**Background**

Offices that share a remote computer need a quiet text terminal for people who type all day. The product is a video display terminal with a detachable keyboard. It stands on an ordinary desk and talks to the computer over a serial line. We expect to build 3,000 a year.

**Goals**

- Lines of 80 characters, on a visible picture at least 210 mm wide and 150 mm high.
- 53 keys, counting the space bar, at the standard 19.05 mm pitch. Travel 3 to 5 mm; typing surface sloped 8 to 15 degrees.
- The keyboard pushes home against the display, draws at least 1 m forward, and unplugs without tools.
- Brightness is set from the keyboard. Line rate, duplex and parity are set without opening the case.
- A technician opens the display by removing no more than eight fasteners.

**Constraints**

- With the keyboard home: at most 470 mm wide, 400 mm high and 580 mm deep. Complete terminal at most 22 kg, so that one person can carry it.
- 115 V mains through a standard C14 appliance inlet, with a fuse in the live lead. Serial line on a 25-way D socket with fixings 47.04 mm apart.
- Rooms up to 35 °C. Allow for 100 W of heat; the air leaving is at most 15 K warmer than the room.
- No opening lets a 12 mm finger reach mains parts.
- No damage from a hand leaning with 100 N on the top, the keyboard surface or the space bar, or from 50 N on the brightness control.
- Works cost at most $700. Tooling for our own parts at most $15 a terminal, spread over the first year's output.

The designer's answer:

**What has to share the desk**

The picture size settles the tube. A 9 in tube has a diagonal of 229 mm, so at 4:3 it is about 183 mm wide and misses the 210. I take a bought 12 in monitor with its own frame, 292 wide and 230 high. The other large items are a bought 100 W supply on an 80 x 166 base, 225 tall, and a 120 mm fan.

The supply fixes by its base, so it stands upright. Under the monitor that gives 225 + 230 = 455 mm before any feet, against 400 allowed. Beside it, the two need 292 + 80 = 372 mm of width, which fits. The tube therefore sits 45 mm left of centre and the supply goes on the right.

The logic board is 372 x 205. Flat on the floor it crowds out the fan. Even with the case grown to the brief's limits, 111 mm of floor is left in front of the board and about 90 mm beside it, and the fan needs 120. So the board stands upright at the rear. Its serial socket, rate switch and two toggles reach straight through the rear wall, and the user sets the line there with the case closed.

Depth settles the keyboard's place. The keyboard is 245 mm deep and the display 354. One in front of the other they take 599 mm, and 580 is allowed. I give the display an overhanging chin, and the back of the keyboard slides 74 mm under it. That makes 525 mm. The keys slope 11.5 degrees. At 15 degrees the ridge behind them would rise by 153 x (sin 15° - sin 11.5°) = 9 mm, and the panel behind it would strike the chin unless the display stood higher too.

**A case without a big mould**

Tooling may cost 3,000 x $15 = $45,000. I expect one injection tool for a cover this size to use up more than that, so the case is cut, folded and welded sheet. Moulding is kept for the keycaps, space bar and thumbwheel, whose tools are small.

The case sheets weigh about 4.6 kg in aluminium 5052-H32. Steel of the same bending stiffness is 0.7 times as thick and 2.9 times as dense, so it weighs twice as much. That would take my 18.2 kg estimate to nearly 23 kg, over the limit. Aluminium it is: 1.9 mm generally and 2.28 mm for the cover, where a countersunk M3 head 1.86 mm deep must sit flush with some metal left below it. Inner brackets are small, and there 1.52 mm steel, zinc plated, is cheaper.

The cover is a top and two sides folded from one sheet, with a vented back welded in. Its sides lean in 3 degrees towards the top, so it comes free of the base as it lifts. Three screws a side hold it.

**The front, and a hand on top of it**

A dark 3 mm acrylic window spans the front, with a black ABS bezel behind it whose well runs down to the tube. The bezel is vacuum formed, which needs only a cheap one-sided tool. Foam tape joins the two and keeps dust out at their edges. Six pairs of interlocking pads hold them to a steel bezel frame, so they pull off for cleaning.

The frame also protects the window. The cover's front edge lands on the frame's flange after 0.5 mm, while the window's edge is 2.2 mm away. Under 100 N a 100 mm strip of the top alone, spanning 390 mm, takes 9,750 / 87 = 112 MPa, and 5052-H32 yields from about 160. Four M4 screws join the frame to 35 mm spacers on the monitor's corners. The frame's 8 mm holes let the monitor lie 2 mm off in any direction, and 12 mm washers on both faces bridge them. The monitor itself stands on a folded steel bridge, held by eight screws through the floor.

**Moving 100 W of air**

Carrying 100 W at a 15 K rise takes 100 / (1.15 x 1,005 x 15) = 5.8 litres a second. The back has 54 slots of 44 x 4 mm, 9,300 mm² in all. Natural draught over the 0.21 m from floor to slots gives at most 0.45 m/s, or 4.2 litres a second before any losses. So a fan draws air up through a filter and guard in the floor, and a duct turns it towards the supply.

**Keys that carry a leaning hand**

I buy plate-mounted switches with 4 mm travel at 0.6 N. They snap into 14 mm holes in a steel key frame, and the encoder board is soldered on below. Six studs with 5 mm spacers hang the frame under the black key plate. The plate lies flush in the housing, on a ledge.

For 100 N on the space bar, I take the frame's front strip and its 12 mm flange alone, spanning 308 mm between studs. A push on the middle of the bar goes mostly into the middle stem, which gives at most 100 x 308 / 4 = 7,700 N·mm. On a section modulus of 52 mm³ that is 148 MPa. DC01 can yield from about 140, so the strip needs the help of the rest of the frame, and this is to be tested. The frame must change to a steel with a yield of at least 260 MPa, such as HC260LA, which puts the strip alone at 148 / 260 = 57% of yield; it costs a little more and springs back more when folded.

On the ledge, 100 N over 60 mm of length acts 9.5 mm from the welded edge: 950 / 36 = 26 MPa. The front ledge is wider. At its inner edge the push acts 20 mm out: 2,000 / 36 = 56 MPa, where welded 5052 can yield from about 65. Its tacks must be sized before release.

The plate hooks in at the rear, where two spring-steel locking plates press under the ledge. Three nuts hold the front, reached through 14 mm holes in the keyboard's floor. No screw head shows on top.

Brightness is a thumbwheel on a potentiometer, standing 5.5 mm out of the key plate.

**A metre of cable with somewhere to go**

Drawing the keyboard out 1,350 mm takes about 1,350 + 72 = 1,422 mm of cable between its gland and the plug. A coiled cord would pull the keyboard back across the desk, so I use a plain screened cable of 6 mm. Its spare length lies coiled on a 30 mm radius under a steel channel in the keyboard. The plug sits in a pocket under the chin, with 25 mm for a finger on each side, and comes out when two spring latches are squeezed. The pocket also closes off the inside of the display.

**Building it**

The base gets its pressed nuts and studs before paint, then its feet. Inlet, fuse holder, switch and terminal block follow, then filter, guard, fan and duct, and the keyboard socket's bracket. The logic board goes in with its two brackets attached, before the supply. Monitor and bridge drop in as one unit, then spacers, bezel frame, bezel and window. The cover goes on last.

For the keyboard, switches, board and caps are built on the key frame, the frame is hung on the key plate, and the plate is swung into the housing.

**Against the brief**

- Picture: the opening is 245 x 185 mm, and 234 x 174 mm at the corners, so 210 x 150 fits. The drawn picture's size and the 80 characters are to be tested with the electronics.
- Keys: met. 53 at 19.05 mm, 4 mm travel, 11.5 degrees.
- Keyboard home, drawn out and unplugged: met, with 1,350 mm of reach against 1,000.
- Brightness and line settings: the controls are in place. Their effect is to be tested with the electronics.
- Fasteners: met, with six against eight.
- Size: met, at 419 x 357 x 525 mm against 470 x 400 x 580.
- Mass: to be tested. The estimate is 18.2 kg.
- Mains inlet, fuse in the live lead and serial socket: met.
- Air temperature: to be tested.
- Quiet: not shown. The buyer must set a noise limit, and the fan be chosen to it.
- Finger: met. The vents are 4 mm wide, the guard's gaps about 6 mm, and the plug's pocket is closed.
- Hand loads: to be tested. By the sums above the top has margin and the front ledge little, but the key frame's front strip has none in DC01 without the rest of the frame. The middle keys and the brightness wheel still need sums.
- Cost and tooling: not costed, so not shown. Both need makers' prices. Folded sheet, the formed bezel, small moulds and bought units serve them.

Some weak spots stay open. The window may bend 3 to 4 mm under a 30 N push; it has 11 mm to the tube, and this is to be tested. The keyboard and serial sockets are both 25-way and can be confused, and the keyboard socket can be fitted upside down. The display must carry pins for the keyboard instead, and its bracket a way-up mark. The filter lies under the fan, so changing it means taking the fan out, and it must move below the floor. Nothing is sealed against spilt coffee; the buyer must say if it matters. The rear washers of the bezel frame must be held from behind while their screws go in. Some harnesses in the display bend tightly and need longer paths, and the painted sheets' cut edges are not broken. They can cut a hand that carries the terminal or reaches in for the plug, so every edge within a hand's reach, the steel plug pocket's included, must be deburred and rounded before painting or plating, which adds some labour. The holes for pressed nuts and studs must stay sharp, or these lose their grip. The model below has neither the rounded edges nor the key frame's stronger steel yet, and it cannot be released without both. The electronics have still to be built and proved.

design.py (build123d, millimetres) builds the pieces and their assembly, and ends with product, the parts list, where each made piece names the folder of its shop programs. Its other words: bodies: what moves as one, the first standing still; joins: how the copies of a body hold; joints: a tree, each at 0 in the pose drawn; after: joints that move first; holds_by: the pair that keeps a setting, or hand, or load; loose: taken away before the rest moves; flexible: thin and springy; stops: copies that meet at the end of a range; cables: drawn only; order: each copy with the way it comes from, and how far; show: about six seconds of the product at work; comes_out: pulls right out; flexes: a piece that bends as the hinge; yearly: how many are made in a year; spec: the ratings, loads, sizes and flows of such a product. Part 1 of 2:

FILE: design.py
"""Video display terminal with a detachable keyboard."""
from math import cos, radians, sin, tan

from build123d import *


# Case. The cover is tipped back, and its sides lean in from its lower edge.
case_w, face_h, cover_top_d, cover_low_d, foot_h = 419, 277, 311, 345, 13
chin_z, lip_h, tilt, lean = 84, 12.5, 10, 3
cover_t, cover_r, alu_t = 2.28, 3, 1.9
notch_foot_y, notch_top_y, nose_v = 76, 66, 0.5  # the wall under the chin, and the chin's rise to its front edge
seam = 0.1  # the base's welded corners are lapped and square, with a relief at the bend
steel_t, rear_y, rear_top, rim_v = 1.52, 338, 78, 24  # brackets, rear wall and the base's rim inside the cover
cover_screw_ws, cover_screw_v = (45, 185, 325), 12  # painted flush screws
back_v, vent_size, vent_pitch, vent_count, vent_v = 48, (44, 4), (12, 54), (27, 2), 205  # air outlet
clear = {3: 3.4, 4: 4.5, 5: 5.5}
clinch_hole, washer_t, wide_washer, tooth_t = {3: 4.2, 4: 5.4}, 0.5, {4: (12, 1), 5: (15, 1)}, 0.6

# Screen: x across, v up the face, w back from the cover's front edge.
tube_x, tube_v, screen_w, screen_h, screen_bulge, screen_r = -45, 145, 259, 199, 5.5, 20
window_w, window_t = 8, 3
window_gap, frame_gap = alu_t + 0.3, 0.5  # to the cover, which a hand presses onto the steel frame and not the window
tape_t, tape_w, bezel_t, pad_t = 1, 6.35, 2.2, 5
well_slope, well_lip, well_r, face_r, tube_w = 10, 7, 2, 635, 22  # the well ends on the tube's spherical face
pad_xs, pad_vs, spacer_l, frame_lip = (-140, 0, 140), (24, 260), 35, 12
monitor_w, monitor_h, monitor_d, pan_pitch, pan_w = 292, 230, 112, (214, 66), 104
ear_pitch, ear_hole = (274, 216), 8  # the case places the bezel frame, and the monitor may lie 2 off

# On the display's floor and rear wall
base_feet = [(x, y) for x in (-150, 150) for y in (92, 324)]
bridge_w, bridge_d, bridge_foot, bridge_ys, brace_w = 240, 92, 20, (90, 156, 222), 100
fan_at, fan_size, fan_h, fan_pitch, fan_bore, guard_t = (-92, 236), 120, 38, 104.8, 114, 2
duct_h, duct_flange = 70, 17
supply_at, supply_holes = (150, 180), [(-32, -70), (32, -70), (0, 70)]
block_at, block_pitch = (20, 255), 50
mains_earth, bond_earth, cover_earth, keyboard_earth = (120, 280), (5, 212), (75, 264), (-178, -50)
socket_y, socket_z, socket_hole_x, socket_hole_y, pocket_w, pocket_top = 113, 34, 40, 127, 114, 62
post_x, post_foot, post_ys, post_h = 188, 20, (286, 301), 215
panel_z, serial_x, rotary_x, toggle_xs, switch_x, fuse_x, inlet_x = 44, -115, -55, (-22, 8), 66, 98, 140
fuse_d, fuse_flats, rotary_hole, toggle_hole, switch_cutout, inlet_cutout = 12, 11, 11, 7, (19.2, 12.9), (27.4, 19.9)
mains_rocker, rocker_throw, toggle_throw = (10, 14), 20, 24
dsub_pitch, jack_d, jack_hole, jack_h, mated = 47.04, 2.84, 3.2, 4, 6.4  # 25-way D connector, IEC 60807, with 4-40 UNC posts
dsub_flange, socket_shell, plug_shell, dsub_cutout = (53, 12.5), (38.4, 7.9, 2.4), (39.9, 9.3, 3.1), (42.5, 11.4, 3.4)  # the same, mounted from behind
hood_l, latch_x, latch_t, latch_w, latch_root, barb = 34, 29.5, 0.5, 8, 26, 1.2
board_w, board_h, board_t, board_z, board_notch = 372, 205, 1.6, 22, (150, 58)
board_gap = 12.7  # the flange's height on a high-profile D socket
power_header, monitor_header, keyboard_header = (-156, 98), (161, 183), (-6, 46)
board_hole_x, board_hole_zs, standoff_l = 177, (92, 205), 8

# Keyboard: x across, v up the slope from the key plate's front edge.
keys_y, keys_z, slope = -155, 52, 11.5
housing_w, rim_front, ridge_v, toe_y, housing_gap, corner_r = 415, 16.5, 153, -162, 2, 5
plate_w, plate_d, plate_gap = 383, 143, 0.4
pitch, row_x, space_v, space_keys = 19.05, -129.5, 30.5, 8
rows = [(0, 12, (0, 11)), (-0.5, 14, (0, 11, 12, 13)), (-0.75, 13, (0, 11, 12)), (-0.25, 13, (12,))]  # stagger, keys, dark keys
cap_base, cap_top, cap_h, cap_dish, dish_r = 18.2, 12.7, 11, 0.8, 39
rocker_at, line_rocker, keyboard_feet = (135.5, 130.5), (13, 10.4), [(x, y) for x in (-170, 170) for y in (-122, 50)]
cap_wall, boss_d, cross, stem_h, travel = 1.3, 5.5, (4, 1.2), 3.6, 4  # Cherry MX stem
rib_r, rib_bite = 0.4, 0.1  # crush ribs in each cap's socket
switch_hole, switch_top, switch_depth, guide_x = 14, 6.6, 5, 3 * pitch  # Cherry MX switch, plate mounted
switch_pins = [((0, 0), 4), ((2.54, 5.08), 1.5), ((-3.81, 2.54), 1.5)]  # the holes for its centre post and two pins
frame_x, frame_w, frame_vs, frame_flange, key_spacer = -8, 322, (14, 122), 12, (7, 3.4, 5)
rear_studs, nut_hole = [(x, 123) for x in (-60, 30)], 11  # carry the key frame's rear edge, where the board runs out
encoder_w, encoder_vs, tail_x, tail_w = 292, (17, 122, 168), -28, 156
cable_header, pot_header, lamp_header, rocker_header = (-78, 136), (-100, 156), (44, 134), (44, 144)
ledge_lap, ledge_front, ledge_side, hook_angle = 8, 12, 3, 10
rocker_cutout, lamp_hole, cable_slot, slot_z = (16, 14), 6.4, (260, 22), 34
lock_xs, lock_v, lock_pitch, lock_t, lock_angle = (-90, 104), 127, 14, 0.46, 10
lamps = [(x, 131) for x in (57, 78)]
wheel_at, wheel_d, wheel_t, wheel_ribs, shaft_d, shaft_flat = (-140, 127, -13.5), 38, 6, 36, 6, 1.5
wheel_slot, pot_v, pot_tab, pot_stud_pitch, set_screw_l = 32, 138, -7.8, 48, 8
channel_l, channel_ys, channel_top, channel_holes = 320, (-26, -4, 61), 50, [(x, -17) for x in (-130, 0, 130)]
gland_x, gland_z, cable_reach = 142, 32, 1350  # a screened cable of 1.8 m with 16 cores of 0.08 mm2
cable_d, cable_r, coil_xs, coil_ys = 6, 30, (-25, -190), (63, 2)  # it bends on 5 diameters, and its spare length lies in a coil

FACE = Pos(0, 0, chin_z) * Rot(90 - tilt, 0, 0)
TUBE = FACE * Pos(tube_x, tube_v)
KEYS = Pos(0, keys_y, keys_z) * Rot(slope, 0, 0)
REAR = Pos(0, rear_y, panel_z) * Rot(-90, 0, 180)
SOCKET = Pos(0, socket_y, socket_z) * Rot(90, 0, 0)
OVER = Rot(180, 0, 0)
UP = (Align.CENTER, Align.CENTER, Align.MIN)
DOWN = (Align.CENTER, Align.CENTER, Align.MAX)

floor_z = foot_h + alu_t
bezel_w = window_w + window_t + tape_t
frame_face_w = bezel_w + bezel_t + pad_t
ear_w = frame_face_w + steel_t + wide_washer[4][1] + spacer_l  # the bezel frame is clamped between two wide washers
board_y = rear_y - alu_t - board_gap - board_t
BOARD = Pos(0, board_y, board_z) * Rot(-90, 0, 180)
PAN = TUBE * Pos(0, -monitor_h / 2, -pan_w) * Rot(90, 0, 0)
PLUG = SOCKET * Pos(0, 0, mated - steel_t)
LATCHES = [PLUG * Rot(0, 0, turn) * Pos(latch_x, 0, latch_root) for turn in (0, 180)]
FAN = Pos(*fan_at, floor_z + 2 * guard_t)
WHEEL = KEYS * Pos(wheel_at) * Rot(-90, 0, 0) * Pos(0, 0, -wheel_t / 2)
POT = KEYS * Pos(wheel_at[0], pot_v, wheel_at[2]) * Rot(-90, 0, 0)
GLAND = Pos(gland_x, channel_ys[1], gland_z) * Rot(90, 0, 0)
MAINS = REAR * Pos(-switch_x, 0) * Rot(0, 0, 90)
RATE = REAR * Pos(-rotary_x, 0, -alu_t)
KNOB_SCREW = Pos(0, shaft_d / 2 + 4, 10) * Rot(-90, 0, 0)
TOGGLES = [REAR * Pos(-x, 0, 3 - alu_t) for x in toggle_xs]
frame_n = -alu_t - key_spacer[2]
encoder_n = frame_n - switch_depth - board_t

keys = [(row_x + (shift + k + 0.5) * pitch, space_v + (j + 1) * pitch, k in dark)
        for j, (shift, count, dark) in enumerate(rows) for k in range(count)]
space_at = (row_x + rows[0][1] * pitch / 2, space_v)
switches = [k[:2] for k in keys if not k[2]] + [k[:2] for k in keys if k[2]] + [space_at]
light_keys = sum(not k[2] for k in keys)
frame_studs = [(frame_x + s * (frame_w / 2 - 7), v) for s in (-1, 1) for v in (30, 105)] + rear_studs
front_studs = [(x, ledge_front / 2) for x in (-175, 0, 175)]
lock_studs = [(x + s * lock_pitch / 2, lock_v) for x in lock_xs for s in (-1, 1)]
pot_studs = [(wheel_at[0] + s * pot_stud_pitch / 2, pot_v - 10) for s in (-1, 1)]
plate_studs = frame_studs + front_studs + lock_studs + pot_studs
guides = [(space_at[0] + s * guide_x, space_v) for s in (-1, 1)]
nut_access = [(x, keys_y + v / cos(radians(slope)) + (keys_z - foot_h) * tan(radians(slope))) for x, v in front_studs]
brace_y = (PAN * Pos(0, -bridge_d / 2)).position.Y
bridge_holes = [(tube_x + s * x, y) for s in (-1, 1) for x, y in [*[(bridge_w / 2 + bridge_foot / 2 + 1, y) for y in bridge_ys], (brace_w / 2 - 10, brace_y + bridge_foot / 2 + 1)]]
post_holes = [(s * (post_x - post_foot / 2 - 2), y) for s in (-1, 1) for y in post_ys]
socket_holes = [(s * socket_hole_x, socket_hole_y) for s in (-1, 1)]
board_holes = [(s * board_hole_x, z - board_z) for s in (-1, 1) for z in board_hole_zs]
fan_holes = [(fan_at[0] + a * fan_pitch / 2, fan_at[1] + b * fan_pitch / 2) for a in (-1, 1) for b in (-1, 1)]
supply_screws = [(supply_at[0] + x, supply_at[1] + y) for x, y in supply_holes]
block_screws = [(block_at[0] + s * block_pitch / 2, block_at[1]) for s in (-1, 1)]
ears, pan_holes, jacks = GridLocations(*ear_pitch, 2, 2).locations, GridLocations(*pan_pitch, 2, 2).locations, GridLocations(dsub_pitch, 0, 2, 1).locations
monitor_bosses = [p * OVER for p in ears] + [(TUBE * Pos(0, 0, -ear_w)).inverse() * PAN * p * OVER for p in pan_holes]


def point(frame, *xyz):
    return tuple((frame * Pos(*xyz)).position)


def on_floor(places, z=foot_h):
    return [Pos(x, y, z) for x, y in places]


def half(v, inside=0):
    """Half the case's width at v, that far inside the cover's skin."""
    return case_w / 2 - abs(v) * tan(radians(lean)) - inside / cos(radians(lean))


def base_side(y, z):
    return (half(point(FACE.inverse(), 0, y, z)[1], cover_t), y, z)


def chin(y):
    return chin_z - y * tan(radians(tilt))


def sill_v(w):
    """The chin's upper face, at w behind the cover's front edge."""
    return alu_t + nose_v * (1 - (w - 1) / notch_top_y)


cover_screws = [FACE * Rot(0, 0, turn) * Pos(half(cover_screw_v), way * cover_screw_v, -w) * Rot(0, 0, way * lean) * Rot(0, 90, 0)
                for turn, way in ((0, 1), (180, -1)) for w in cover_screw_ws]


def across(*side):
    """The face that runs from these corners on the right to their mirror images on the left."""
    mirrored = [(-x, y, z) for x, y, z in side]
    return [mirrored[0], *side, *mirrored[:0:-1]]


def pair(*face):
    """A flange on the right, and its mirror image."""
    return face, [(-x, y, z) for x, y, z in (face[1], face[0], *face[:1:-1])]


def wall(foot, top):
    """The outside of a wall that runs across the case between two corners."""
    return Plane((0, *foot[1:]), (1, 0, 0), Vector(1, 0, 0).cross(Vector(top) - Vector(foot)))


GROMMET = wall(*[(0, y - housing_gap, z) for y, z in ((notch_foot_y, foot_h), (notch_top_y, chin(notch_top_y) - housing_gap))]).location * Pos(0, slot_z - foot_h) * OVER
BACK = FACE * wall((0, 0, -cover_low_d), (0, face_h, -cover_top_d)).location
EARTHS = [*on_floor([mains_earth, bond_earth]), BACK * Pos(cover_earth) * Rot(0, 0, 180), Pos(*keyboard_earth, foot_h)]


def fold(t, *faces, r=None):
    """Sheet metal, t thick behind faces whose corners run anticlockwise. A face's first edge is its bend, of inside
    radius r, from an earlier face; at other shared edges the earlier face laps over the later."""
    r = r or t
    loops = [[Vector(p) for p in face] for face in faces]
    edges = [list(zip(loop, loop[1:] + loop[:1])) for loop in loops]
    normals = [sum((a.cross(b) for a, b in loop), Vector()).normalized() for loop in edges]
    bends = [loop[0] for loop in edges[1:]]

    def setback(a, b, normal):
        for loop, other in zip(edges, normals):
            if (b, a) in loop:
                reach = tan(radians(normal.get_angle(other) / 2))
                if (a, b) in bends or (b, a) in bends:
                    return reach * (r + t * (normal.cross(other).dot(b - a) > 0))
                return 0 if edges.index(loop) > normals.index(normal) else max(reach, 1 / sin(radians(normal.get_angle(other)))) * t + seam
        return 0

    with BuildPart() as sheet:
        flats = []
        for loop, normal in zip(edges, normals):
            lines = [Axis(a + normal.cross(b - a).normalized() * setback(a, b, normal), b - a) for a, b in loop]
            flat = []
            for (a, _), before, line in zip(loop, lines[-1:] + lines, lines):
                across_line = normal.cross(line.direction)
                rate = before.direction.dot(across_line)
                ends = [before.position + before.direction * ((line.position - before.position).dot(across_line) / rate)] if abs(rate) > 1e-6 \
                    else [before.position + before.direction * (a - before.position).dot(before.direction), line.position]
                flat.append(ends)
            flats.append(flat)
            extrude(Face(Wire.make_polygon([p for ends in flat for p in ends])), t, dir=-normal)
        for (a, b), flat, normal in zip(bends, flats[1:], normals[1:]):
            loop, parent, other = next(x for x in zip(edges, flats, normals) if (b, a) in x[0])
            k, along, start = loop.index((b, a)), (b - a).normalized(), flat[0][-1]
            p = start + along * max(0, (parent[(k + 1) % len(loop)][0] - start).dot(along))
            q = start + along * min((flat[1][0] - start).dot(along), (parent[k][-1] - start).dot(along))
            convex = normal.cross(other).dot(along) > 0
            axis = Axis(p - normal * (r + t if convex else -r), along if convex else -along)
            revolve(Face(Wire.make_polygon([p, q, q - normal * t, p - normal * t])), axis, normal.get_angle(other))
    return sheet.part


def holes(places, d):
    with Locations(*places):
        Hole(d / 2, 3)


def screen(grow=0):
    """The picture tube's barrel-sided outline."""
    x, y = screen_w / 2 - screen_bulge + grow, screen_h / 2 - screen_bulge + grow
    corners = [(x, y), (x, -y), (-x, -y), (-x, y)]
    with BuildSketch() as outline:
        with BuildLine():
            for a, b in zip(corners, corners[1:] + corners):
                SagittaArc(a, b, screen_bulge)
        make_face()
        fillet(outline.vertices(), screen_r + grow)
    return outline.sketch


def pane():
    """The window's outline. It stands on the chin between the base's sides, which place it and bear its weight."""
    inside = cover_t + window_gap
    with BuildSketch() as outline:
        side = [(half(max(v, lip_h), inside), v, 0) for v in (sill_v(window_w), lip_h, face_h - inside)]
        Polygon(*[p[:2] for p in across(*side)], align=None)
        fillet(outline.vertices().filter_by(lambda p: abs(p.Y - lip_h) > 1), 3)
    return outline.sketch


def dee(width, height, r):
    """A D connector's outline, with sides that lean 10 degrees."""
    with BuildSketch() as outline:
        Trapezoid(width + 2 * r * (tan(radians(50)) - 1), height, 80, rotation=180)
        fillet(outline.vertices(), r)
    return outline.sketch


def dee_cutout():
    """The panel's opening for a 25-way D connector, with open slots for its screws."""
    with BuildSketch() as outline:
        add(dee(*dsub_cutout))
        SlotCenterToCenter(dsub_pitch, jack_hole)
    return outline.sketch


def double_dee(play=0):
    """The fuse holder's section. Two flats keep it from turning with its cap."""
    with BuildSketch() as outline:
        Circle((fuse_d + play) / 2)
        Rectangle(2 * fuse_d, fuse_flats + play, mode=Mode.INTERSECT)
    return outline.sketch


# Display case

def make_cover():
    top, low = (half(face_h), face_h, -cover_top_d), (half(0), 0, -cover_low_d)
    front_top, front_low = (*top[:2], 0), (*low[:2], 0)
    with BuildPart() as cover:
        add(fold(cover_t, across(front_top, top), *pair(top, front_top, front_low, low), r=cover_r))
        with Locations(*[FACE.inverse() * place for place in cover_screws]):
            CounterSinkHole(1.75, 3.36, 3, 90)
    return cover.part


def make_back():  # TIG welded into the cover
    rise = (face_h / Vector(face_h, cover_low_d - cover_top_d).length)
    with BuildPart() as back:
        with BuildSketch() as outline:
            side = [(half(v, cover_t + 0.05), v / rise, 0) for v in (back_v, face_h - cover_t - 0.05)]
            Polygon(*[p[:2] for p in across(*side)], align=None)
            fillet(outline.vertices().group_by(Axis.Y)[-1], cover_r)
            with Locations((0, vent_v)), GridLocations(*vent_pitch, *vent_count):
                SlotOverall(*vent_size, rotation=90, mode=Mode.SUBTRACT)
            with Locations(cover_earth):
                Circle(2, mode=Mode.SUBTRACT)
        extrude(amount=alu_t)
    return back.part


def make_base():
    toe, heel, crease, rim, neck = [base_side(*p) for p in (
        (notch_foot_y, foot_h), (rear_y, foot_h), (rear_y, chin(rear_y)), (rear_y, chin(rear_y) + rim_v / cos(radians(tilt))), (notch_top_y, chin(notch_top_y)))]
    nose, lip, arm, shoulder = [base_side(*point(FACE, 0, v, -w)[1:]) for v, w in ((nose_v, 1), (lip_h, 1), (lip_h, 24), (rim_v, 34))]
    crest = (rim[0] - 6, rear_y, rear_top)  # clear of the cover, whose sides spring over the low rim
    with BuildPart() as base:
        add(fold(alu_t, across(crest, rim, crease, heel), across(heel, toe), *pair(toe, heel, crease, neck),
                 *pair(neck, crease, rim, shoulder, arm, lip, nose), across(toe, neck), across(neck, nose), across(nose, lip)))
        for places, d in ((base_feet, clinch_hole[4]), (bridge_holes + post_holes + socket_holes + fan_holes, clear[4]),
                          (supply_screws, clear[5]), (block_screws, clear[3]), ([mains_earth, bond_earth], 4), ([fan_at], fan_bore)):
            holes(on_floor(places), d)
        holes([place * Pos(0, 0, -cover_t) for place in cover_screws], clinch_hole[3])
        with BuildSketch(Plane(REAR)):  # serial socket, switches and mains
            with Locations((-serial_x, 0)):
                add(dee_cutout())
            with Locations((-fuse_x, 0)):
                add(double_dee(0.3))
            for x, d in ((rotary_x, rotary_hole), *[(x, toggle_hole) for x in toggle_xs]):
                with Locations((-x, 0)):
                    Circle(d / 2)
            for x, size in ((switch_x, switch_cutout), (inlet_x, inlet_cutout)):
                with Locations((-x, 0)):
                    Rectangle(*size)
        with BuildSketch(wall(toe, neck)), Locations((0, 10)):  # way in for the keyboard plug and the fingers that hold it
            RectangleRounded(pocket_w - 2 * steel_t, 38, 5, align=UP[1:])
        extrude(amount=-alu_t, mode=Mode.SUBTRACT)
    return base.part


def make_window():
    with BuildPart() as window:
        extrude(pane(), -window_t)
    return window.part


def make_tape():  # four lengths off the roll, butted at the corners
    with BuildPart() as tape:
        extrude(pane() - offset(pane(), -tape_w), -tape_t)
    return tape.part


def well(skin):
    """The hollow in the bezel, or with skin its outside: sloping walls down to the tube's face."""
    deep = 32
    with BuildPart() as hollow:
        with BuildSketch(Plane.XY.offset(-deep)):
            add(screen(skin / cos(radians(well_slope)) - deep * tan(radians(well_slope))))
        extrude(amount=deep + 4, taper=-well_slope)
        with Locations(Pos(0, 0, bezel_w - tube_w - face_r) * Rot(0, 90, 90)):
            Sphere(face_r + 1 + bezel_t - skin, mode=Mode.SUBTRACT)
        fillet(hollow.faces().filter_by(GeomType.SPHERE).edges(), well_r + skin)
        if skin:
            split(bisect_by=Plane.XY.offset(-skin), keep=Keep.BOTTOM)
    return Pos(tube_x, tube_v) * hollow.part


def make_bezel():
    with BuildPart() as bezel:
        extrude(pane(), -bezel_t)
        add(well(bezel_t))
        add(well(0), mode=Mode.SUBTRACT)
        extrude(Pos(tube_x, tube_v) * screen(-well_lip), -40, mode=Mode.SUBTRACT)
        fillet(bezel.faces().filter_by(Plane.XY).sort_by(Axis.Z)[-1].inner_wires()[0].edges(), well_r)
    return bezel.part


def make_bezel_frame():  # stands on the chin between the base's sides; its flanges back the cover's front edge
    inside, foot, notch = cover_t + frame_gap, half(rim_v, cover_t + alu_t), 9
    sill, brow = (foot, sill_v(frame_face_w), 0), (half(face_h, inside) - notch, face_h - inside, 0)
    low, high = [(half(v, inside), v, 0) for v in (rim_v + 4, brow[1] - notch)]
    relief = [(x, v, 0) for x, v in ((foot, rim_v), (low[0] - notch, rim_v), (low[0] - notch, low[1]))]
    back = lambda corner: (*corner[:2], -frame_lip)
    with BuildPart() as frame:
        add(fold(steel_t, across(back(sill), sill), across(sill, *relief, low, high, (brow[0], *high[1:]), brow),
                 across(brow, back(brow)), *pair(high, low, back(low), back(high))))
        with BuildSketch(), Locations((tube_x, tube_v)):
            add(screen(4))
            with Locations(*ears):
                Circle(ear_hole / 2)
        extrude(amount=-steel_t, mode=Mode.SUBTRACT)
    return frame.part


def make_key_spacer():
    d, bore, length = key_spacer
    with BuildPart() as spacer:
        Cylinder(d / 2, length, align=UP)
        chamfer(spacer.edges().filter_by(GeomType.CIRCLE), 0.3)
        Hole(bore / 2)
    return spacer.part


def make_monitor_bracket():  # a bridge, tipped like the tube: long feet keep it from rocking, a rear brace from swaying
    x, sole = bridge_w / 2, floor_z + steel_t
    front, rear = [(x, *point(PAN, 0, s * bridge_d / 2, 0)[1:]) for s in (1, -1)]
    toe, heel, brace = (x, bridge_ys[0] - 8, sole), (x, bridge_ys[-1] + 8, sole), (brace_w / 2, brace_y, sole)
    knee, spur = (*toe[:2], chin_z - 6), (*heel[:2], sole + 14)
    tips = [(x + bridge_foot, *p[1:]) for p in (toe, heel)]
    with BuildPart() as bridge:
        add(fold(steel_t, across(front, rear), *pair(rear, front, knee, toe, heel, spur), *pair(heel, toe, *tips),
                 across(rear, (*brace[:2], sole + 10), brace), across(brace, (brace[0], brace_y + bridge_foot, sole))))
        holes([Pos(-tube_x, 0) * PAN * p for p in pan_holes], clear[4])
        holes([Pos(x - tube_x, y, floor_z) for x, y in bridge_holes], clinch_hole[4])
    return bridge.part

def make_right_bracket():  # carries the logic board
    face_y, toe_y = board_y - standoff_l + steel_t, post_ys[0] - 8
    toe, top, tip = (post_x, toe_y, floor_z), (post_x, face_y, post_h), (post_x, face_y - 12, post_h)
    knee, ankle = (post_x, face_y, floor_z + 20), (post_x, post_ys[1] + 8, floor_z)
    inward = lambda *corners: [(post_x - post_foot, y, z) for _, y, z in corners]
    with BuildPart() as bracket:
        add(fold(steel_t, [toe, ankle, (*ankle[:2], knee[2]), knee, top, tip, (post_x, toe_y, floor_z + 20)], [ankle, toe, *inward(toe, ankle)], [top, knee, *inward(knee, top)]))
        holes(on_floor(post_holes[2:], floor_z), clinch_hole[4])
        holes([BOARD * Pos(x, y, -standoff_l) for x, y in board_holes[:2]], clinch_hole[3])
    return bracket.part


def make_left_bracket():
    return mirror(make_right_bracket(), Plane.YZ)


def make_socket_bracket():  # a pocket for the keyboard plug that keeps fingers out of the case
    heel, foot, top, brow, toe = [(pocket_w / 2, y, z) for y, z in (
        (socket_hole_y + 8, floor_z), (socket_y, floor_z), (socket_y, pocket_top), (notch_foot_y - 5.5, pocket_top), (notch_foot_y + 4, floor_z + 0.5))]
    with BuildPart() as bracket:
        add(fold(steel_t, across(heel, foot), across(foot, top), across(top, brow), *pair(top, foot, toe, brow)))
        holes(on_floor(socket_holes, floor_z), clinch_hole[4])
        with BuildSketch(Plane(SOCKET)):
            add(dee_cutout())
            with PolarLocations(latch_x + latch_t + 0.1, 2):  # the latches catch behind these slots' outer edges
                Rectangle(3, latch_w + 2, align=(Align.MAX, Align.CENTER))
        extrude(amount=-steel_t, mode=Mode.SUBTRACT)
    return bracket.part


def make_duct():  # turns the fan's air toward the supply; its foot is as wide as the fan, and necks in at the bend
    edge, relief = fan_size / 2, 4
    heel, ridge = (edge, duct_flange - edge, steel_t), (edge, edge, duct_h)
    start, neck = tuple(Vector(heel) + (Vector(ridge) - Vector(heel)) * 0.12), (edge - relief, *heel[1:])
    with BuildPart() as duct:
        add(fold(steel_t, across((edge, -edge, steel_t), (edge, heel[1] - relief, steel_t), neck), across(neck, start, ridge),
                 *pair(ridge, start, (edge, start[1] + 5, 2), (edge, edge, 2))))
        holes([Pos(s * fan_pitch / 2, -fan_pitch / 2) for s in (-1, 1)], clear[4])
    return duct.part


def make_logic_board():
    with BuildPart() as board:
        with BuildSketch() as outline:
            Rectangle(board_w, board_h, align=UP[1:])
            with Locations((-board_w / 2, 0)):
                Rectangle(*board_notch, align=Align.MIN, mode=Mode.SUBTRACT)
            fillet(outline.vertices(), 2)
            with Locations(*board_holes):
                Circle(1.6, mode=Mode.SUBTRACT)
        extrude(amount=board_t)
    return board.part


# Keyboard

def housing_corners(inset=0):
    """The keyboard's right side: toe, brow, ridge, eave and heel."""
    side = [(toe_y + inset, foot_h), *[point(KEYS, 0, v, 0)[1:] for v in (inset - rim_front, ridge_v)],
            (notch_top_y - housing_gap, chin(notch_top_y) - housing_gap), (notch_foot_y - housing_gap, foot_h)]
    return [(housing_w / 2 - inset + point(KEYS.inverse(), 0, y, z)[2] * tan(radians(lean)), y, z) for y, z in side]


def make_housing_wall():
    toe, brow, ridge, eave, heel = housing_corners()
    return fold(alu_t, across(toe, brow), *pair(brow, toe, heel, eave, ridge), r=corner_r)


def make_housing_top():  # TIG welded into the wall; the bead, which is dressed flush by hand, is left out
    _, brow, ridge, eave, heel = housing_corners(alu_t + seam)
    with BuildPart() as top:
        add(fold(alu_t, across(brow, ridge), across(ridge, eave), across(eave, heel)))
        fillet(top.edges().filter_by(Axis(KEYS)).sort_by(Axis.Y)[:2], corner_r)
        with BuildSketch(Plane(KEYS)), Locations((0, plate_d / 2)):
            RectangleRounded(plate_w + 2 * plate_gap, plate_d + 2 * plate_gap, 1 + plate_gap)
        with BuildSketch(Plane(GROMMET)):  # the spare cable goes in and out here
            SlotOverall(*cable_slot)
        extrude(amount=-alu_t, mode=Mode.SUBTRACT)
    return top.part


def make_keyboard_floor():  # stitch welded into the housing
    toe, *_, heel = housing_corners(alu_t + seam)
    with BuildPart() as floor:
        with BuildSketch() as outline:
            Polygon(*[p[:2] for p in across(toe, (heel[0], heel[1] - alu_t - 4 * seam, 0))], align=None)
            fillet(outline.vertices().group_by(Axis.Y)[0], corner_r)
            for places, d in ((keyboard_feet, clinch_hole[4]), (channel_holes, clear[4]), ([keyboard_earth], 4), (nut_access, 14)):
                with Locations(*places):
                    Circle(d / 2, mode=Mode.SUBTRACT)
        extrude(amount=alu_t)
    return floor.part


def make_ledge():  # TIG tacked under the rim along its outer edge
    with BuildPart() as ledge:
        with BuildSketch():
            with Locations((0, plate_d / 2)):
                RectangleRounded(plate_w + 2 * ledge_lap, plate_d + 2 * ledge_lap, 2)
            with Locations((0, ledge_front)):
                RectangleRounded(plate_w - 2 * ledge_side, plate_d - ledge_front - ledge_side, 2, align=UP[1:], mode=Mode.SUBTRACT)
            with Locations(*front_studs):
                Circle(2, mode=Mode.SUBTRACT)
        extrude(amount=-alu_t)
    return ledge.part


def make_key_plate():
    with BuildPart() as plate:
        with BuildSketch():
            RectangleRounded(plate_w, plate_d, 1, align=UP[1:])
            for j, (shift, count, _) in enumerate([((rows[0][1] - space_keys) / 2, space_keys, ()), *rows]):
                with Locations((row_x + (shift + count / 2) * pitch, space_v + j * pitch)):
                    Rectangle(count * pitch + 1, pitch + 1, mode=Mode.SUBTRACT)
            with Locations(rocker_at):
                Rectangle(*rocker_cutout, mode=Mode.SUBTRACT)
            with Locations(wheel_at[:2]):
                RectangleRounded(wheel_slot, wheel_t + 1.5, 1, mode=Mode.SUBTRACT)
            for places, d in ((plate_studs, 3), (lamps, lamp_hole)):
                with Locations(*places):
                    Circle(d / 2, mode=Mode.SUBTRACT)
        extrude(amount=-alu_t)
    return plate.part


def make_locking_plate():  # its sprung tongue wedges under the rear ledge, and is drawn 0.5 into it
    x, flat, tongue = lock_pitch / 2 + 6, 5, 17
    side = [(x, -flat, 0), (x, flat, 0), (x, flat + tongue, -tongue * tan(radians(lock_angle)))]
    with BuildPart() as plate:
        add(fold(lock_t, across(*side[:2]), across(*side[1:]), r=2))
        holes(GridLocations(lock_pitch, 0, 2, 1).locations, clear[3])
    return plate.part


def make_key_frame():
    front, rear = [(frame_w / 2, v, 0) for v in frame_vs]
    with BuildPart() as frame:
        add(fold(steel_t, across((*front[:2], -frame_flange), front), across(front, rear)))
        with BuildSketch(), Locations((-frame_x, 0)), Locations(*rear_studs):
            RectangleRounded(14, 10, 3)
        extrude(amount=-steel_t)
        with BuildSketch(), Locations((-frame_x, 0)):
            with Locations(*switches, *guides):
                Rectangle(switch_hole, switch_hole)
            with Locations(*frame_studs):
                Circle(clear[3] / 2)
        extrude(amount=-steel_t, mode=Mode.SUBTRACT)
    return frame.part


def make_encoder_board():
    front, rear, tail = encoder_vs
    with BuildPart() as board:
        with BuildSketch() as outline:
            with Locations((frame_x, front)):
                Rectangle(encoder_w, rear - front, align=UP[1:])
            with Locations((tail_x, front)):
                Rectangle(tail_w, tail - front, align=UP[1:])
            fillet(outline.vertices(), 2)
            with Locations(*rear_studs):
                Circle(nut_hole / 2, mode=Mode.SUBTRACT)
            for place, d in switch_pins:
                with Locations(*switches), Locations(place):
                    Circle(d / 2, mode=Mode.SUBTRACT)
        extrude(amount=board_t)
    return board.part


def plus(grow=0):
    """The cross of a key's stem."""
    with BuildSketch() as section:
        for turn in (0, 90):
            Rectangle(cross[0] + grow, cross[1] + grow, rotation=turn)
        fillet(section.vertices(), 0.3)
    return section.sketch


def make_cap(extra, stems, dished):
    """A hollow key, extra wider than a single one, with a socket for each stem."""
    def body(inset, edge):
        with BuildPart() as shape:
            for z, size, r in ((0, cap_base, 1.6), (cap_h, cap_top, 3.6)):
                with BuildSketch(Plane.XY.offset(z)):
                    RectangleRounded(size + extra - 2 * inset, size - 2 * inset, r - inset)
            loft()
            if dished:
                with Locations(Pos(0, 0, cap_h - cap_dish + dish_r) * Rot(0, 90, 90)):
                    Sphere(dish_r + inset, mode=Mode.SUBTRACT)
            else:
                split(bisect_by=Plane.XY.offset(cap_h - cap_dish - inset), keep=Keep.BOTTOM)
            fillet(shape.faces().sort_by(Axis.Z)[-1].edges(), edge)
        return shape.part

    roof = cap_h - cap_dish - cap_wall
    with BuildPart() as cap:
        add(body(0, 0.6 if dished else 2))
        add(body(cap_wall, 0.5), mode=Mode.SUBTRACT)
        with BuildSketch(), Locations(*[(x, 0) for x in stems]):  # the boss's foot seats on the stem's shoulder
            Circle(boss_d / 2)
        extrude(amount=roof + 0.5, taper=-1)
        fillet(cap.edges(Select.NEW), 0.4)
        with BuildSketch(), Locations(*[(x, 0) for x in stems]):
            add(plus(0.1))
            with PolarLocations(cross[0] / 3, 4), GridLocations(0, cross[1] + 2 * (rib_r - rib_bite), 1, 2):
                Circle(rib_r, mode=Mode.SUBTRACT)
        extrude(amount=roof, taper=0.6, mode=Mode.SUBTRACT)
    return cap.part


def make_keycap():
    return make_cap(0, [0], True)


def make_space_bar():
    return make_cap((space_keys - 1) * pitch, [-guide_x, 0, guide_x], False)


def make_pot_bracket():  # straddles the wheel
    x, v = pot_stud_pitch / 2 + 6, pot_studs[0][1] - 5
    front, bend, low = (x, v, -alu_t), (x, pot_v, -alu_t), (x, pot_v, wheel_at[2] - 8)
    with BuildPart() as bracket:
        add(Pos(wheel_at[0], 0) * fold(steel_t, across(front, bend), across(bend, low)))
        with BuildSketch(), Locations((wheel_at[0], v)):
            RectangleRounded(wheel_d - 3, 2 * (wheel_at[1] - v) + wheel_t + 1.5, 1)
        extrude(amount=-alu_t - steel_t, mode=Mode.SUBTRACT)
        holes([Pos(x, y, -alu_t) for x, y in pot_studs], clear[3])
        holes([KEYS.inverse() * POT], 7.5)
        holes([KEYS.inverse() * POT * Pos(pot_tab, 0)], clear[3])
    return bracket.part


def flat_shaft(grow):
    """A 6 mm potentiometer shaft with a flat."""
    with BuildSketch() as section:
        Circle(shaft_d / 2 + grow)
        split(bisect_by=Plane.XZ.offset(shaft_flat - shaft_d / 2 - grow))
    return section.sketch


def set_screw_hole(thread):
    """From the shaft's flat out through the wheel's rim."""
    return Pos(0, shaft_d / 2 - shaft_flat, wheel_t / 2) * Rot(-90, 0, 0) * stack((thread, -0.5, set_screw_l), (3.5, set_screw_l, 2 * wheel_d))


def make_thumbwheel(thread=3):  # the flat carries the torque, and the set screw holds it along the shaft
    web = 2
    with BuildPart() as wheel:
        with BuildSketch():
            ribs = PolarLocations(1, 2 * wheel_ribs).locations
            Polygon(*[p.position * (wheel_d / 2 - 0.7 * (k % 2)) for k, p in enumerate(ribs)], align=None)
        extrude(amount=wheel_t, taper=1)
        with BuildSketch(Plane.XY.offset(wheel_t)) as recess:
            Circle(wheel_d / 2 - 2.6)
            Circle(shaft_d / 2 + 1.8, mode=Mode.SUBTRACT)
            Rectangle(wheel_t, wheel_d, align=UP[1:], mode=Mode.SUBTRACT)
            fillet(recess.vertices().filter_by(lambda p: abs(p.Y) > 1), 1.5)
        extrude(amount=web - wheel_t, taper=2, mode=Mode.SUBTRACT)
        fillet(wheel.edges().filter_by_position(Axis.Z, web - 0.01, web + 0.01), 0.8)
        extrude(flat_shaft(0.05), wheel_t, dir=(0, 0, 1), taper=-0.6, mode=Mode.SUBTRACT)
        add(set_screw_hole(thread), mode=Mode.SUBTRACT)
    return wheel.part


def make_cable_channel():  # spare cable is coiled under it
    toe, web, rear = channel_ys
    side = [(channel_l / 2, y, z) for y, z in ((toe, floor_z + steel_t), (web, floor_z + steel_t), (web, channel_top), (rear, channel_top))]
    with BuildPart() as channel:
        add(fold(steel_t, *[across(a, b) for a, b in zip(side, side[1:])]))
        holes(on_floor(channel_holes, floor_z), clinch_hole[4])
        holes([GLAND], 12.5)
    return channel.part



def stack(*layers, bore=0):
    """Layers (size, from z, to z): a diameter, (width, depth), or (across flats,) for a hexagon."""
    with BuildPart() as part:
        for size, z0, z1 in layers:
            with BuildSketch(Plane.XY.offset(z0)):
                if not isinstance(size, tuple):
                    Circle(size / 2)
                elif len(size) == 2:
                    Rectangle(*size)
                else:
                    RegularPolygon(size[0] / 2, 6, major_radius=False)
                if bore:
                    Circle(bore / 2, mode=Mode.SUBTRACT)
            extrude(amount=z1 - z0)
    return part.part


def make_screw(d, length):
    head, high = {jack_d: (5.4, 2), 3: (5.6, 2.4), 4: (8, 3.1), 5: (9.5, 3.7)}[d]
    screw = stack((d, -length, 0), (head, 0, high))
    return fillet(screw.edges().sort_by(Axis.Z)[-1], high / 2)


def make_flush_screw():
    return stack((3, -6, -1.86)) + Cone(1.5, 3.36, 1.86, align=DOWN) - stack(((2,), -1.2, 0))


def make_set_screw(length):
    return stack((3, -length, 0)) - stack(((1.5,), -2, 0))


def make_washer(d):
    outside, bore = {3: (7, 3.2), 4: (9, 4.3), 5: (10, 5.3)}[d]
    return stack((outside, 0, washer_t), bore=bore)


def make_wide_washer(d):
    outside, t = wide_washer[d]
    return stack((outside, 0, t), bore=d + 0.3)


def make_locknut(d):
    flats, nut, high = {3: (5.5, 2.4, 4), 4: (7, 3.2, 5)}[d]
    return stack(((flats,), 0, nut), (flats - 0.3, nut, high), bore=d)


def make_clinch_nut(d):
    return stack((clinch_hole[d], -0.9, 0), {3: (6.3, 0, 1.5), 4: (7.9, 0, 2)}[d], bore=d)


def make_foot():
    foot = Cone(6.75, 9, foot_h, align=DOWN)
    return fillet(foot.edges().sort_by(Axis.Z)[0], 1) + stack((4, 0, 6))


def make_tube():
    with BuildPart() as tube:
        extrude(screen(10), -52)
        with Locations(Pos(0, 0, -face_r) * Rot(0, 90, 90)):
            Sphere(face_r, mode=Mode.INTERSECT)
        loft([Pos(0, 0, -52) * screen(10), Pos(0, 0, -90) * scale(screen(10), 0.78), Pos(0, 0, -150) * scale(screen(10), 0.16)], ruled=True)
        add(stack((20, -240, -150), (26, -255, -240)))
    return tube.part


def make_monitor_frame():
    depth, shelf = monitor_d, monitor_h / 2
    with BuildPart() as frame:
        with BuildSketch():
            RectangleRounded(monitor_w, monitor_h, 3)
            add(screen(10), mode=Mode.SUBTRACT)
        extrude(amount=-1.5)
        with Locations((0, -shelf + 0.75), (0, shelf - 0.75)):
            Box(bridge_w, 1.5, depth, align=DOWN)
        with Locations((0, 0, -depth)), GridLocations(bridge_w - 6, 0, 2, 1):
            Box(6, monitor_h, 4, align=UP)
        for place in monitor_bosses:
            add(place * stack((9, 0, 5)))
            add(place * stack((4, 0, 5)), mode=Mode.SUBTRACT)
    return frame.part


def make_deflection_board():  # hangs under the frame's top, with its flyback transformer and edge connector
    return stack(((150, 1.6), -44, 0)) + Pos(-55, -16, -26) * Box(34, 31, 32) + Pos(40, -6, -38) * Box(44, 11, 10)


def make_supply():
    with BuildPart() as supply:
        add(stack(((80, 166), 0, 6)))
        with Locations((39, 0)):
            Box(2, 166, 225, align=UP)
        with Locations((4, -38, 62), (4, -38, 152)):  # transformers
            Box(68, 76, 64)
            Box(44, 44, 84)
        with Locations((34, 42, 130)):  # regulator board and heat sink
            Box(8, 72, 170)
        with Locations(*[Pos(30, 42, z) * Rot(0, -90, 0) for z in (110, 150, 190)]):  # reservoir capacitors
            Cylinder(17, 55, align=UP)
        with Locations((20, 72, 60), (20, 72, 85)):  # mains and output connectors
            Box(22, 22, 14)
        with Locations(*supply_holes):
            Hole(2.5, 6)
    return supply.part


def make_fan():
    with BuildPart() as fan:
        add(stack(((fan_size, fan_size), 0, 4), (fan_size - 1, 4, fan_h - 4), ((fan_size, fan_size), fan_h - 4, fan_h), bore=fan_bore + 1))
        add(stack(((fan_size - 2, 6), fan_h - 3, fan_h), ((6, fan_size - 2), fan_h - 3, fan_h), (46, fan_h - 4, fan_h), (8, 10, fan_h)))
        with GridLocations(fan_pitch, fan_pitch, 2, 2):
            Cylinder(4, fan_h, align=UP)
            Hole(4.3 / 2)
    return fan.part


def make_rotor():
    with BuildPart() as rotor:
        Cylinder(24, 29, align=UP)
        with Locations((0, 0, 14.5)), PolarLocations(37, 5):
            Box(31, 38, 1.5, rotation=(35, 0, 0))
        add(stack((8.1, 6, 29)), mode=Mode.SUBTRACT)
    return rotor.part


def make_grille(bars, width):  # the wire finger guard and the woven filter screen are drawn as bars
    with BuildPart() as grille:
        with BuildSketch():
            RectangleRounded(fan_size, fan_size, 4)
            Circle(fan_bore / 2, mode=Mode.SUBTRACT)
            with GridLocations(fan_bore / (bars + 1), 0, bars, 1):
                Rectangle(width, fan_size)
            with GridLocations(fan_pitch, fan_pitch, 2, 2):
                Circle(clear[4] / 2, mode=Mode.SUBTRACT)
        extrude(amount=guard_t)
    return grille.part


def make_socket(depth):
    with BuildPart() as socket:
        add(stack((dsub_flange, -4, 0), ((41, 11), -depth, -4)))
        extrude(dee(*socket_shell), 6.2)
        with Locations(*jacks):
            Hole(jack_d / 2, 4)
        with Locations((0, 0, 6.2)), Locations(*[((k - 12) * 1.385, 1.42 * (-1) ** k) for k in range(25)]):
            Hole(0.55, 2)
    return socket.part


def make_plug():
    with BuildPart() as plug:
        add(stack((dsub_flange, 0, 1), ((dsub_flange[0], 15), 1, latch_root), ((2 * latch_x, 15), latch_root, hood_l), (10, hood_l, hood_l + 6)))
        extrude(dee(*plug_shell) - offset(dee(*plug_shell), -0.5), -5.9)
    return plug.part


def make_latch():  # a leaf on the hood's side: its ramp clicks in, and the squeeze that grips the plug frees it
    catch = -latch_root - mated - 0.1
    with BuildPart() as latch:
        with BuildSketch(Plane.XZ):
            Polygon((latch_t, hood_l - latch_root), (0, hood_l - latch_root), (0, catch - 5), (0.2, catch - 5),
                    (latch_t + barb, catch - 0.5), (latch_t + barb, catch), (latch_t, catch), align=None)
        extrude(amount=latch_w / 2, both=True)
    return latch.part


def snap_in(cutout, bezel, depth, sheet=alu_t):
    """A body that snaps into a panel: its bezel, and a sprung barb on each side behind the sheet."""
    x = cutout[0] / 2
    with BuildPart() as body:
        add(stack(((cutout[0] - 0.2, cutout[1] - 0.2), -depth, 0), bezel))
        with BuildSketch(Plane.XZ):
            Polygon((x + 0.4, -sheet), (-x - 0.4, -sheet), (0.2 - x, -sheet - 3), (x - 0.2, -sheet - 3), align=None)
        extrude(amount=2, both=True)
    return body.part


def make_switch_body():
    with BuildPart() as body:
        add(snap_in((switch_hole, switch_hole), ((15.6, 15.6), 0, 1), switch_depth, steel_t))
        with BuildSketch(Plane.XY.offset(1)):
            Rectangle(switch_hole, switch_hole)
        extrude(amount=switch_top - 1, taper=15)
        add(stack(((9.2, 6.8), -travel, 3), ((6.8, 6.8), 3, switch_top)), mode=Mode.SUBTRACT)
    return body.part


def make_key_switch():
    return make_switch_body() + [Pos(place) * stack((d - 0.2, -switch_depth - 3.3, -switch_depth)) for place, d in switch_pins]


def make_plunger():
    return stack(((9, 6.6), 0, 3), ((6.6, 6.6), 3, switch_top)) + extrude(Pos(0, 0, switch_top) * plus(), stem_h, dir=(0, 0, 1), mode=Mode.PRIVATE)


def make_stabiliser():  # two guides, and the cranked rod that keeps their plungers level, drawn straight
    guide = make_switch_body() + Pos(0, -8.4, 1) * Box(6, 3, 2)
    return Pos(0, -8.8, 1) * Rot(0, 90, 0) * Cylinder(0.8, 2 * guide_x) + [Pos(s * guide_x, 0) * guide for s in (-1, 1)]


def make_rocker_body(cutout, bezel, width, length):
    room = stack(((width + 0.4, 1.22 * length), -7, 1.5))
    return snap_in(cutout, (bezel, 0, 1.5), 14) - room + Pos(0, 0, -1) * Rot(0, 90, 0) * Cylinder(1, width + 1)


def make_rocker_cap(width, length):
    y = length / 2
    side = Plane.YZ * Polygon((1.2 - y, -3.5), (y - 1.2, -3.5), (y, 1), (y, 3), (0, 3), (-y, 3 + y * tan(radians(rocker_throw))), (-y, 1), align=None)
    return extrude(side, width / 2, both=True) - Rot(0, 90, 0) * Cylinder(1.05, width + 1)


def make_toggle_body():
    return stack(((8, 13), -board_gap - 3, -3), (6, -3, 2)) - stack((5, -2.5, 2))


def make_toggle_lever():
    return Sphere(2.45) + stack((2.2, 0, 9))


def make_pot():
    terminals, tab = Pos(9, 0, 6) * Box(5, 12, 3), Pos(pot_tab, 0) * stack(((1.2, 2.8), -2.4, 2))
    return stack((16, 0, 9), (7, -5.5, 0)) - stack((shaft_d + 0.1, -5.5, 6)) + terminals + tab


def make_pot_shaft():
    return stack((shaft_d, -15, 6)) - Pos(0, shaft_d - shaft_flat) * stack(((shaft_d, shaft_d), -15, -7))


def make_grommet():  # edging strip round the cable slot
    with BuildPart() as strip:
        for lip, z0, z1 in ((6, 0, 1), (0, -alu_t, 0), (6, -alu_t - 1, -alu_t)):
            with BuildSketch(Plane.XY.offset(z0)):
                SlotOverall(*[size + lip for size in cable_slot])
                SlotOverall(*[size - 2 for size in cable_slot], mode=Mode.SUBTRACT)
            extrude(amount=z1 - z0)
    return strip.part


def make_earth_lug():
    return stack((8, 0, 0.8)) + Pos(0, 7, 0.4) * Box(4, 8, 0.8) + Pos(0, 12, 1.5) * Box(4, 8, 3) - stack((4.3, 0, 1))


def make_terminal_block():
    block = stack(((block_pitch + 10, 22), 0, 6), ((block_pitch - 10, 22), 6, 16))
    return block - [Pos(s * block_pitch / 2, 0) * stack((clear[3], 0, 6)) for s in (-1, 1)]

def make_inlet():  # IEC 60320 C14
    inlet = snap_in(inlet_cutout, ((30.5, 22.5), 0, 3), 18) - stack(((24.5, 16.5), -14, 3))
    return inlet + [Pos(x, y) * stack(((2, 4), -26, -1)) for x, y in ((-7, -2), (0, 2), (7, -2))]


def make_fuse_holder():
    return stack(((5, 1), -40, -34), (16, 0, 9)) + extrude(double_dee(), -34)


def make_lamp():
    lamp = stack((lamp_hole - 0.2, -10, 0), (lamp_hole + 0.8, -alu_t - 1, -alu_t), (8, 0, 0.8), (5, 0.8, 3), ((3, 0.6), -13, -10))
    return fillet(lamp.edges().sort_by(Axis.Z)[-1], 2)


def named(name, last, first=1):
    return [f"{name}-{k}" for k in range(first, last + 1)]


def joined(kind, copies, *others):
    """Each copy is joined to the other, or to its share of the others."""
    return [[copy, others[k * len(others) // len(copies)], kind] for k, copy in enumerate(copies)]


def heading(frame, *way):
    return list(point(Rot(*frame.orientation), *way))


def put(copies, way=None, travel=30, frame=Pos()):
    step = {"put": [copies] if isinstance(copies, str) else copies}
    return step | {"from": heading(frame, *way), "travel": travel} if way else step


def fasten(family, last, first, *how):
    """Spring washers, then their screws."""
    return [put(named(f"{family} {part}", last, first), *how) for part in ("washer", "screw")]


def control(name, on, frame, axis, span, *unit):
    """The hinge of a bought switch or potentiometer, which keeps its own setting."""
    return {"name": name, "type": "hinge", "on": on, "moves": name, "at": list(frame.position), "axis": heading(frame, *axis), "range": span, "holds_by": list(unit)}


def hook(copy, frame, pivot, angle, *moves):
    """Goes in tilted, and is swung home about an edge."""
    return {"put": [copy], "turn": {"at": list(point(frame, *pivot)), "axis": [1, 0, 0], "angle": angle},
            "path": [heading(frame * Rot(angle, 0, 0), *move) for move in moves]}


def cable(d, colour, *through, bodies=None):
    """A lead through points, heading from the one before to the one after."""
    ways = [(Vector(b) - Vector(a)).normalized() for a, b in zip([through[0], *through], [*through[1:], through[-1]])]
    return {"d": d, "finish": f"{colour} plastic",
            "through": [[body, list(p), list(way)] for body, p, way in zip(bodies or ["display"] * len(through), through, ways)]}


def laid(d, colour, radius, *corners, on="display", to="display"):
    """A thick cable in straight runs, with a bend of this radius at each corner. Its far end is plugged into the body to."""
    corners = [Vector(p) for p in corners]
    ways = [(b - a).normalized() for a, b in zip(corners, corners[1:])]
    reaches = [0, *[radius * tan(radians(a.get_angle(b) / 2)) for a, b in zip(ways, ways[1:])], 0]
    through = [[on, list(corners[k + end] + way * reaches[k + end] * (-1) ** end), list(way)] for k, way in enumerate(ways) for end in (0, 1)]
    through[-1][0] = to
    return {"d": d, "finish": f"{colour} plastic", "through": through}


if __name__ == "__main__":
    foot, nut3, nut4, keycap, plunger = make_foot(), make_clinch_nut(3), make_clinch_nut(4), make_keycap(), make_plunger()
    screw3, screw4, flush_screw, switch_body = make_screw(3, 6), make_screw(4, 8), make_flush_screw(), make_key_switch()
    locknut, locknut4, washer4 = make_locknut(3), make_locknut(4), make_washer(4)
    jack_post = stack((jack_d, -5, 0), ((4.8,), 0, jack_h)) - stack((jack_d, 0.5, jack_h))
    long_spacer = stack((4, -5, 0), ((7,), 0, spacer_l)) - stack((4, spacer_l - 9, spacer_l))
    cap_n, fan_top, on_washer = frame_n + switch_top, FAN.position.Z + fan_h, Pos(0, 0, washer_t)
    bezel_seats = [TUBE * ear * Pos(0, 0, wide_washer[4][1] - frame_face_w) for ear in ears]
    monitor_seats = [PAN * place * Pos(0, 0, steel_t) for place in pan_holes]
    floor_seats = [place * OVER for place in on_floor(bridge_holes + post_holes + socket_holes + channel_holes)]
    board_seats = [BOARD * Pos(x, y, board_t) for x, y in board_holes]
    supply_seats = [place * OVER for place in on_floor(supply_screws, foot_h - wide_washer[5][1])]
    assembly = Compound(children=[
        Location() * make_base(),  # Base-1
        FACE * make_cover(),  # Cover-1
        BACK * make_back(),  # Back-1
        *[place * flush_screw for place in cover_screws],  # Cover screw
        *[place * Pos(0, 0, -cover_t - alu_t) * OVER * nut3 for place in cover_screws],  # Cover nut
        *[place * foot for place in on_floor(base_feet + keyboard_feet)],  # Foot
        *[place * nut4 for place in on_floor(base_feet + keyboard_feet, floor_z)],  # Foot nut
        FACE * Pos(0, 0, -window_w) * make_window(),  # Window-1
        FACE * Pos(0, 0, tape_t - bezel_w) * make_tape(),  # Tape-1
        FACE * Pos(0, 0, -bezel_w) * make_bezel(),  # Bezel-1
        *[FACE * Pos(x, v, -frame_face_w) * stack(((25, 12), 0, pad_t)) for x in pad_xs for v in pad_vs],  # Pad
        FACE * Pos(0, 0, -frame_face_w) * make_bezel_frame(),  # Bezel frame-1
        *[TUBE * ear * Pos(0, 0, -ear_w) * long_spacer for ear in ears],  # Long spacer
        *[TUBE * ear * Pos(0, 0, -w) * make_wide_washer(4) for w in (frame_face_w, ear_w - spacer_l) for ear in ears],  # Bezel flat washer
        *[seat * washer4 for seat in bezel_seats],  # Bezel washer
        *[seat * on_washer * make_screw(4, 10) for seat in bezel_seats],  # Bezel screw
        TUBE * Pos(0, 0, -tube_w) * make_tube(),
        TUBE * Pos(0, 0, -ear_w) * make_monitor_frame(),  # Monitor frame-1
        TUBE * Pos(0, 0, -tube_w) * stack((62, -172, -150), (44, -200, -172), bore=20),  # Yoke-1
        TUBE * Pos(0, monitor_h / 2 - 2.3, -130) * make_deflection_board(),  # Deflection board-1
        Pos(tube_x, 0) * make_monitor_bracket(),  # Monitor bracket-1
        *[seat * washer4 for seat in monitor_seats],  # Monitor washer
        *[seat * on_washer * screw4 for seat in monitor_seats],  # Monitor screw
        *[seat * washer4 for seat in floor_seats],  # Floor washer
        *[seat * on_washer * screw4 for seat in floor_seats],  # Floor screw
        *[place * nut4 for place in on_floor(bridge_holes + post_holes + socket_holes + channel_holes, floor_z + steel_t)],  # Bracket nut
        Location() * make_left_bracket(),  # Left bracket-1
        Location() * make_right_bracket(),  # Right bracket-1
        *[BOARD * Pos(x, y, -standoff_l) * stack((4.2, 0, standoff_l), bore=3) for x, y in board_holes[::-1]],  # Standoff
        BOARD * make_logic_board(),  # Logic board-1
        *[seat * make_washer(3) for seat in board_seats],  # Board washer
        *[seat * on_washer * screw3 for seat in board_seats],  # Board screw
        REAR * Pos(-serial_x, 0, -alu_t) * make_socket(board_gap),  # Serial socket-1
        RATE * (stack((19, -board_gap, 0), (10, 0, 6)) - stack((shaft_d + 0.1, -6, 6))),  # Rate switch-1
        RATE * stack((shaft_d, -6, 13)),  # Rate shaft-1
        RATE * Pos(0, 0, alu_t) * stack(((14,), 0, 2.5), bore=10),  # Switch nut-1
        RATE * (stack((15, 6.5, 18)) - stack((shaft_d + 0.05, 6.5, 14)) - KNOB_SCREW * stack((3, -5, 1))),  # Rate knob-1
        RATE * KNOB_SCREW * make_set_screw(4),  # Knob screw-1
        *[place * make_toggle_body() for place in TOGGLES],  # Toggle switch
        *[place * Rot(-toggle_throw / 2, 0, 0) * make_toggle_lever() for place in TOGGLES],  # Toggle lever
        *[place * Pos(0, 0, alu_t - 3) * stack(((8,), 0, 2), bore=6) for place in TOGGLES],  # Toggle nut
        *[REAR * Pos(-serial_x, 0) * jack * jack_post for jack in jacks],  # Jack post
        Location() * make_socket_bracket(),  # Socket bracket-1
        SOCKET * Pos(0, 0, -steel_t) * make_socket(10),  # Keyboard socket-1
        *[SOCKET * jack * make_screw(jack_d, 4.8) for jack in jacks],  # Socket screw
        PLUG * make_plug(),  # Plug-1
        *[place * make_latch() for place in LATCHES],  # Spring latch
        Pos(*supply_at, floor_z) * make_supply(),  # Power supply-1
        *[place * OVER * make_wide_washer(5) for place in on_floor(supply_screws)],  # Supply flat washer
        *[seat * make_washer(5) for seat in supply_seats],  # Supply washer
        *[seat * on_washer * make_screw(5, 10) for seat in supply_seats],  # Supply screw
        Pos(*fan_at, floor_z) * Rot(0, 0, 90) * make_grille(27, 1),  # Filter-1
        Pos(*fan_at, floor_z + guard_t) * make_grille(13, 2),  # Finger guard-1
        FAN * make_fan(),  # Fan-1
        FAN * Pos(0, 0, 4) * make_rotor(),  # Fan rotor-1
        *[place * OVER * (stack((4, -55, 0), (7, 0, 4)) - stack(((3,), 2, 4))) for place in on_floor(fan_holes)],  # Fan screw
        *[place * locknut4 for place in on_floor(fan_holes[:2], fan_top + steel_t) + on_floor(fan_holes[2:], fan_top)],  # Fan nut
        FAN * Pos(0, 0, fan_h) * Rot(0, 0, -90) * make_duct(),  # Duct-1
        REAR * Pos(-inlet_x, 0) * make_inlet(),  # Mains inlet-1
        REAR * Pos(-fuse_x, 0) * make_fuse_holder(),  # Fuse holder-1
        REAR * Pos(-fuse_x, 0, -alu_t) * OVER * stack(((18,), 0, 6), bore=fuse_d),  # Fuse holder nut-1
        MAINS * make_rocker_body(switch_cutout[::-1], (15, 21), *mains_rocker),  # Mains switch-1
        MAINS * Pos(0, 0, -1) * make_rocker_cap(*mains_rocker),  # Mains rocker-1
        Pos(*block_at, floor_z) * make_terminal_block(),  # Terminal block-1
        *[place * OVER * make_screw(3, 14) for place in on_floor(block_screws)],  # Block screw
        *[place * locknut for place in on_floor(block_screws, floor_z + 6)],  # Block nut
        *[place * stack((4, 0, 10)) for place in EARTHS],  # Earth stud
        *[place * Pos(0, 0, alu_t) * stack((8, 0, tooth_t), bore=4.3) for place in EARTHS],  # Earth washer
        *[place * Pos(0, 0, alu_t + tooth_t) * make_earth_lug() for place in EARTHS],  # Earth lug
        *[place * Pos(0, 0, alu_t + tooth_t + 0.8) * locknut4 for place in EARTHS],  # Earth nut
        Location() * make_housing_wall(),  # Housing wall-1
        Location() * make_housing_top(),  # Housing top-1
        Pos(0, 0, foot_h) * make_keyboard_floor(),  # Keyboard floor-1
        KEYS * Pos(0, 0, -alu_t) * make_ledge(),  # Ledge-1
        Location() * make_cable_channel(),  # Cable channel-1
        GROMMET * make_grommet(),  # Grommet-1
        GLAND * stack((12, -8, 0), ((15,), 0, 3.5), (12, 3.5, 5.5), (16.8, 5.5, 17), (14, 17, 22), bore=6.5),  # Gland-1
        GLAND * Pos(0, 0, -steel_t) * OVER * stack(((18,), 0, 6), bore=12),  # Gland nut-1
        KEYS * make_key_plate(),  # Key plate-1
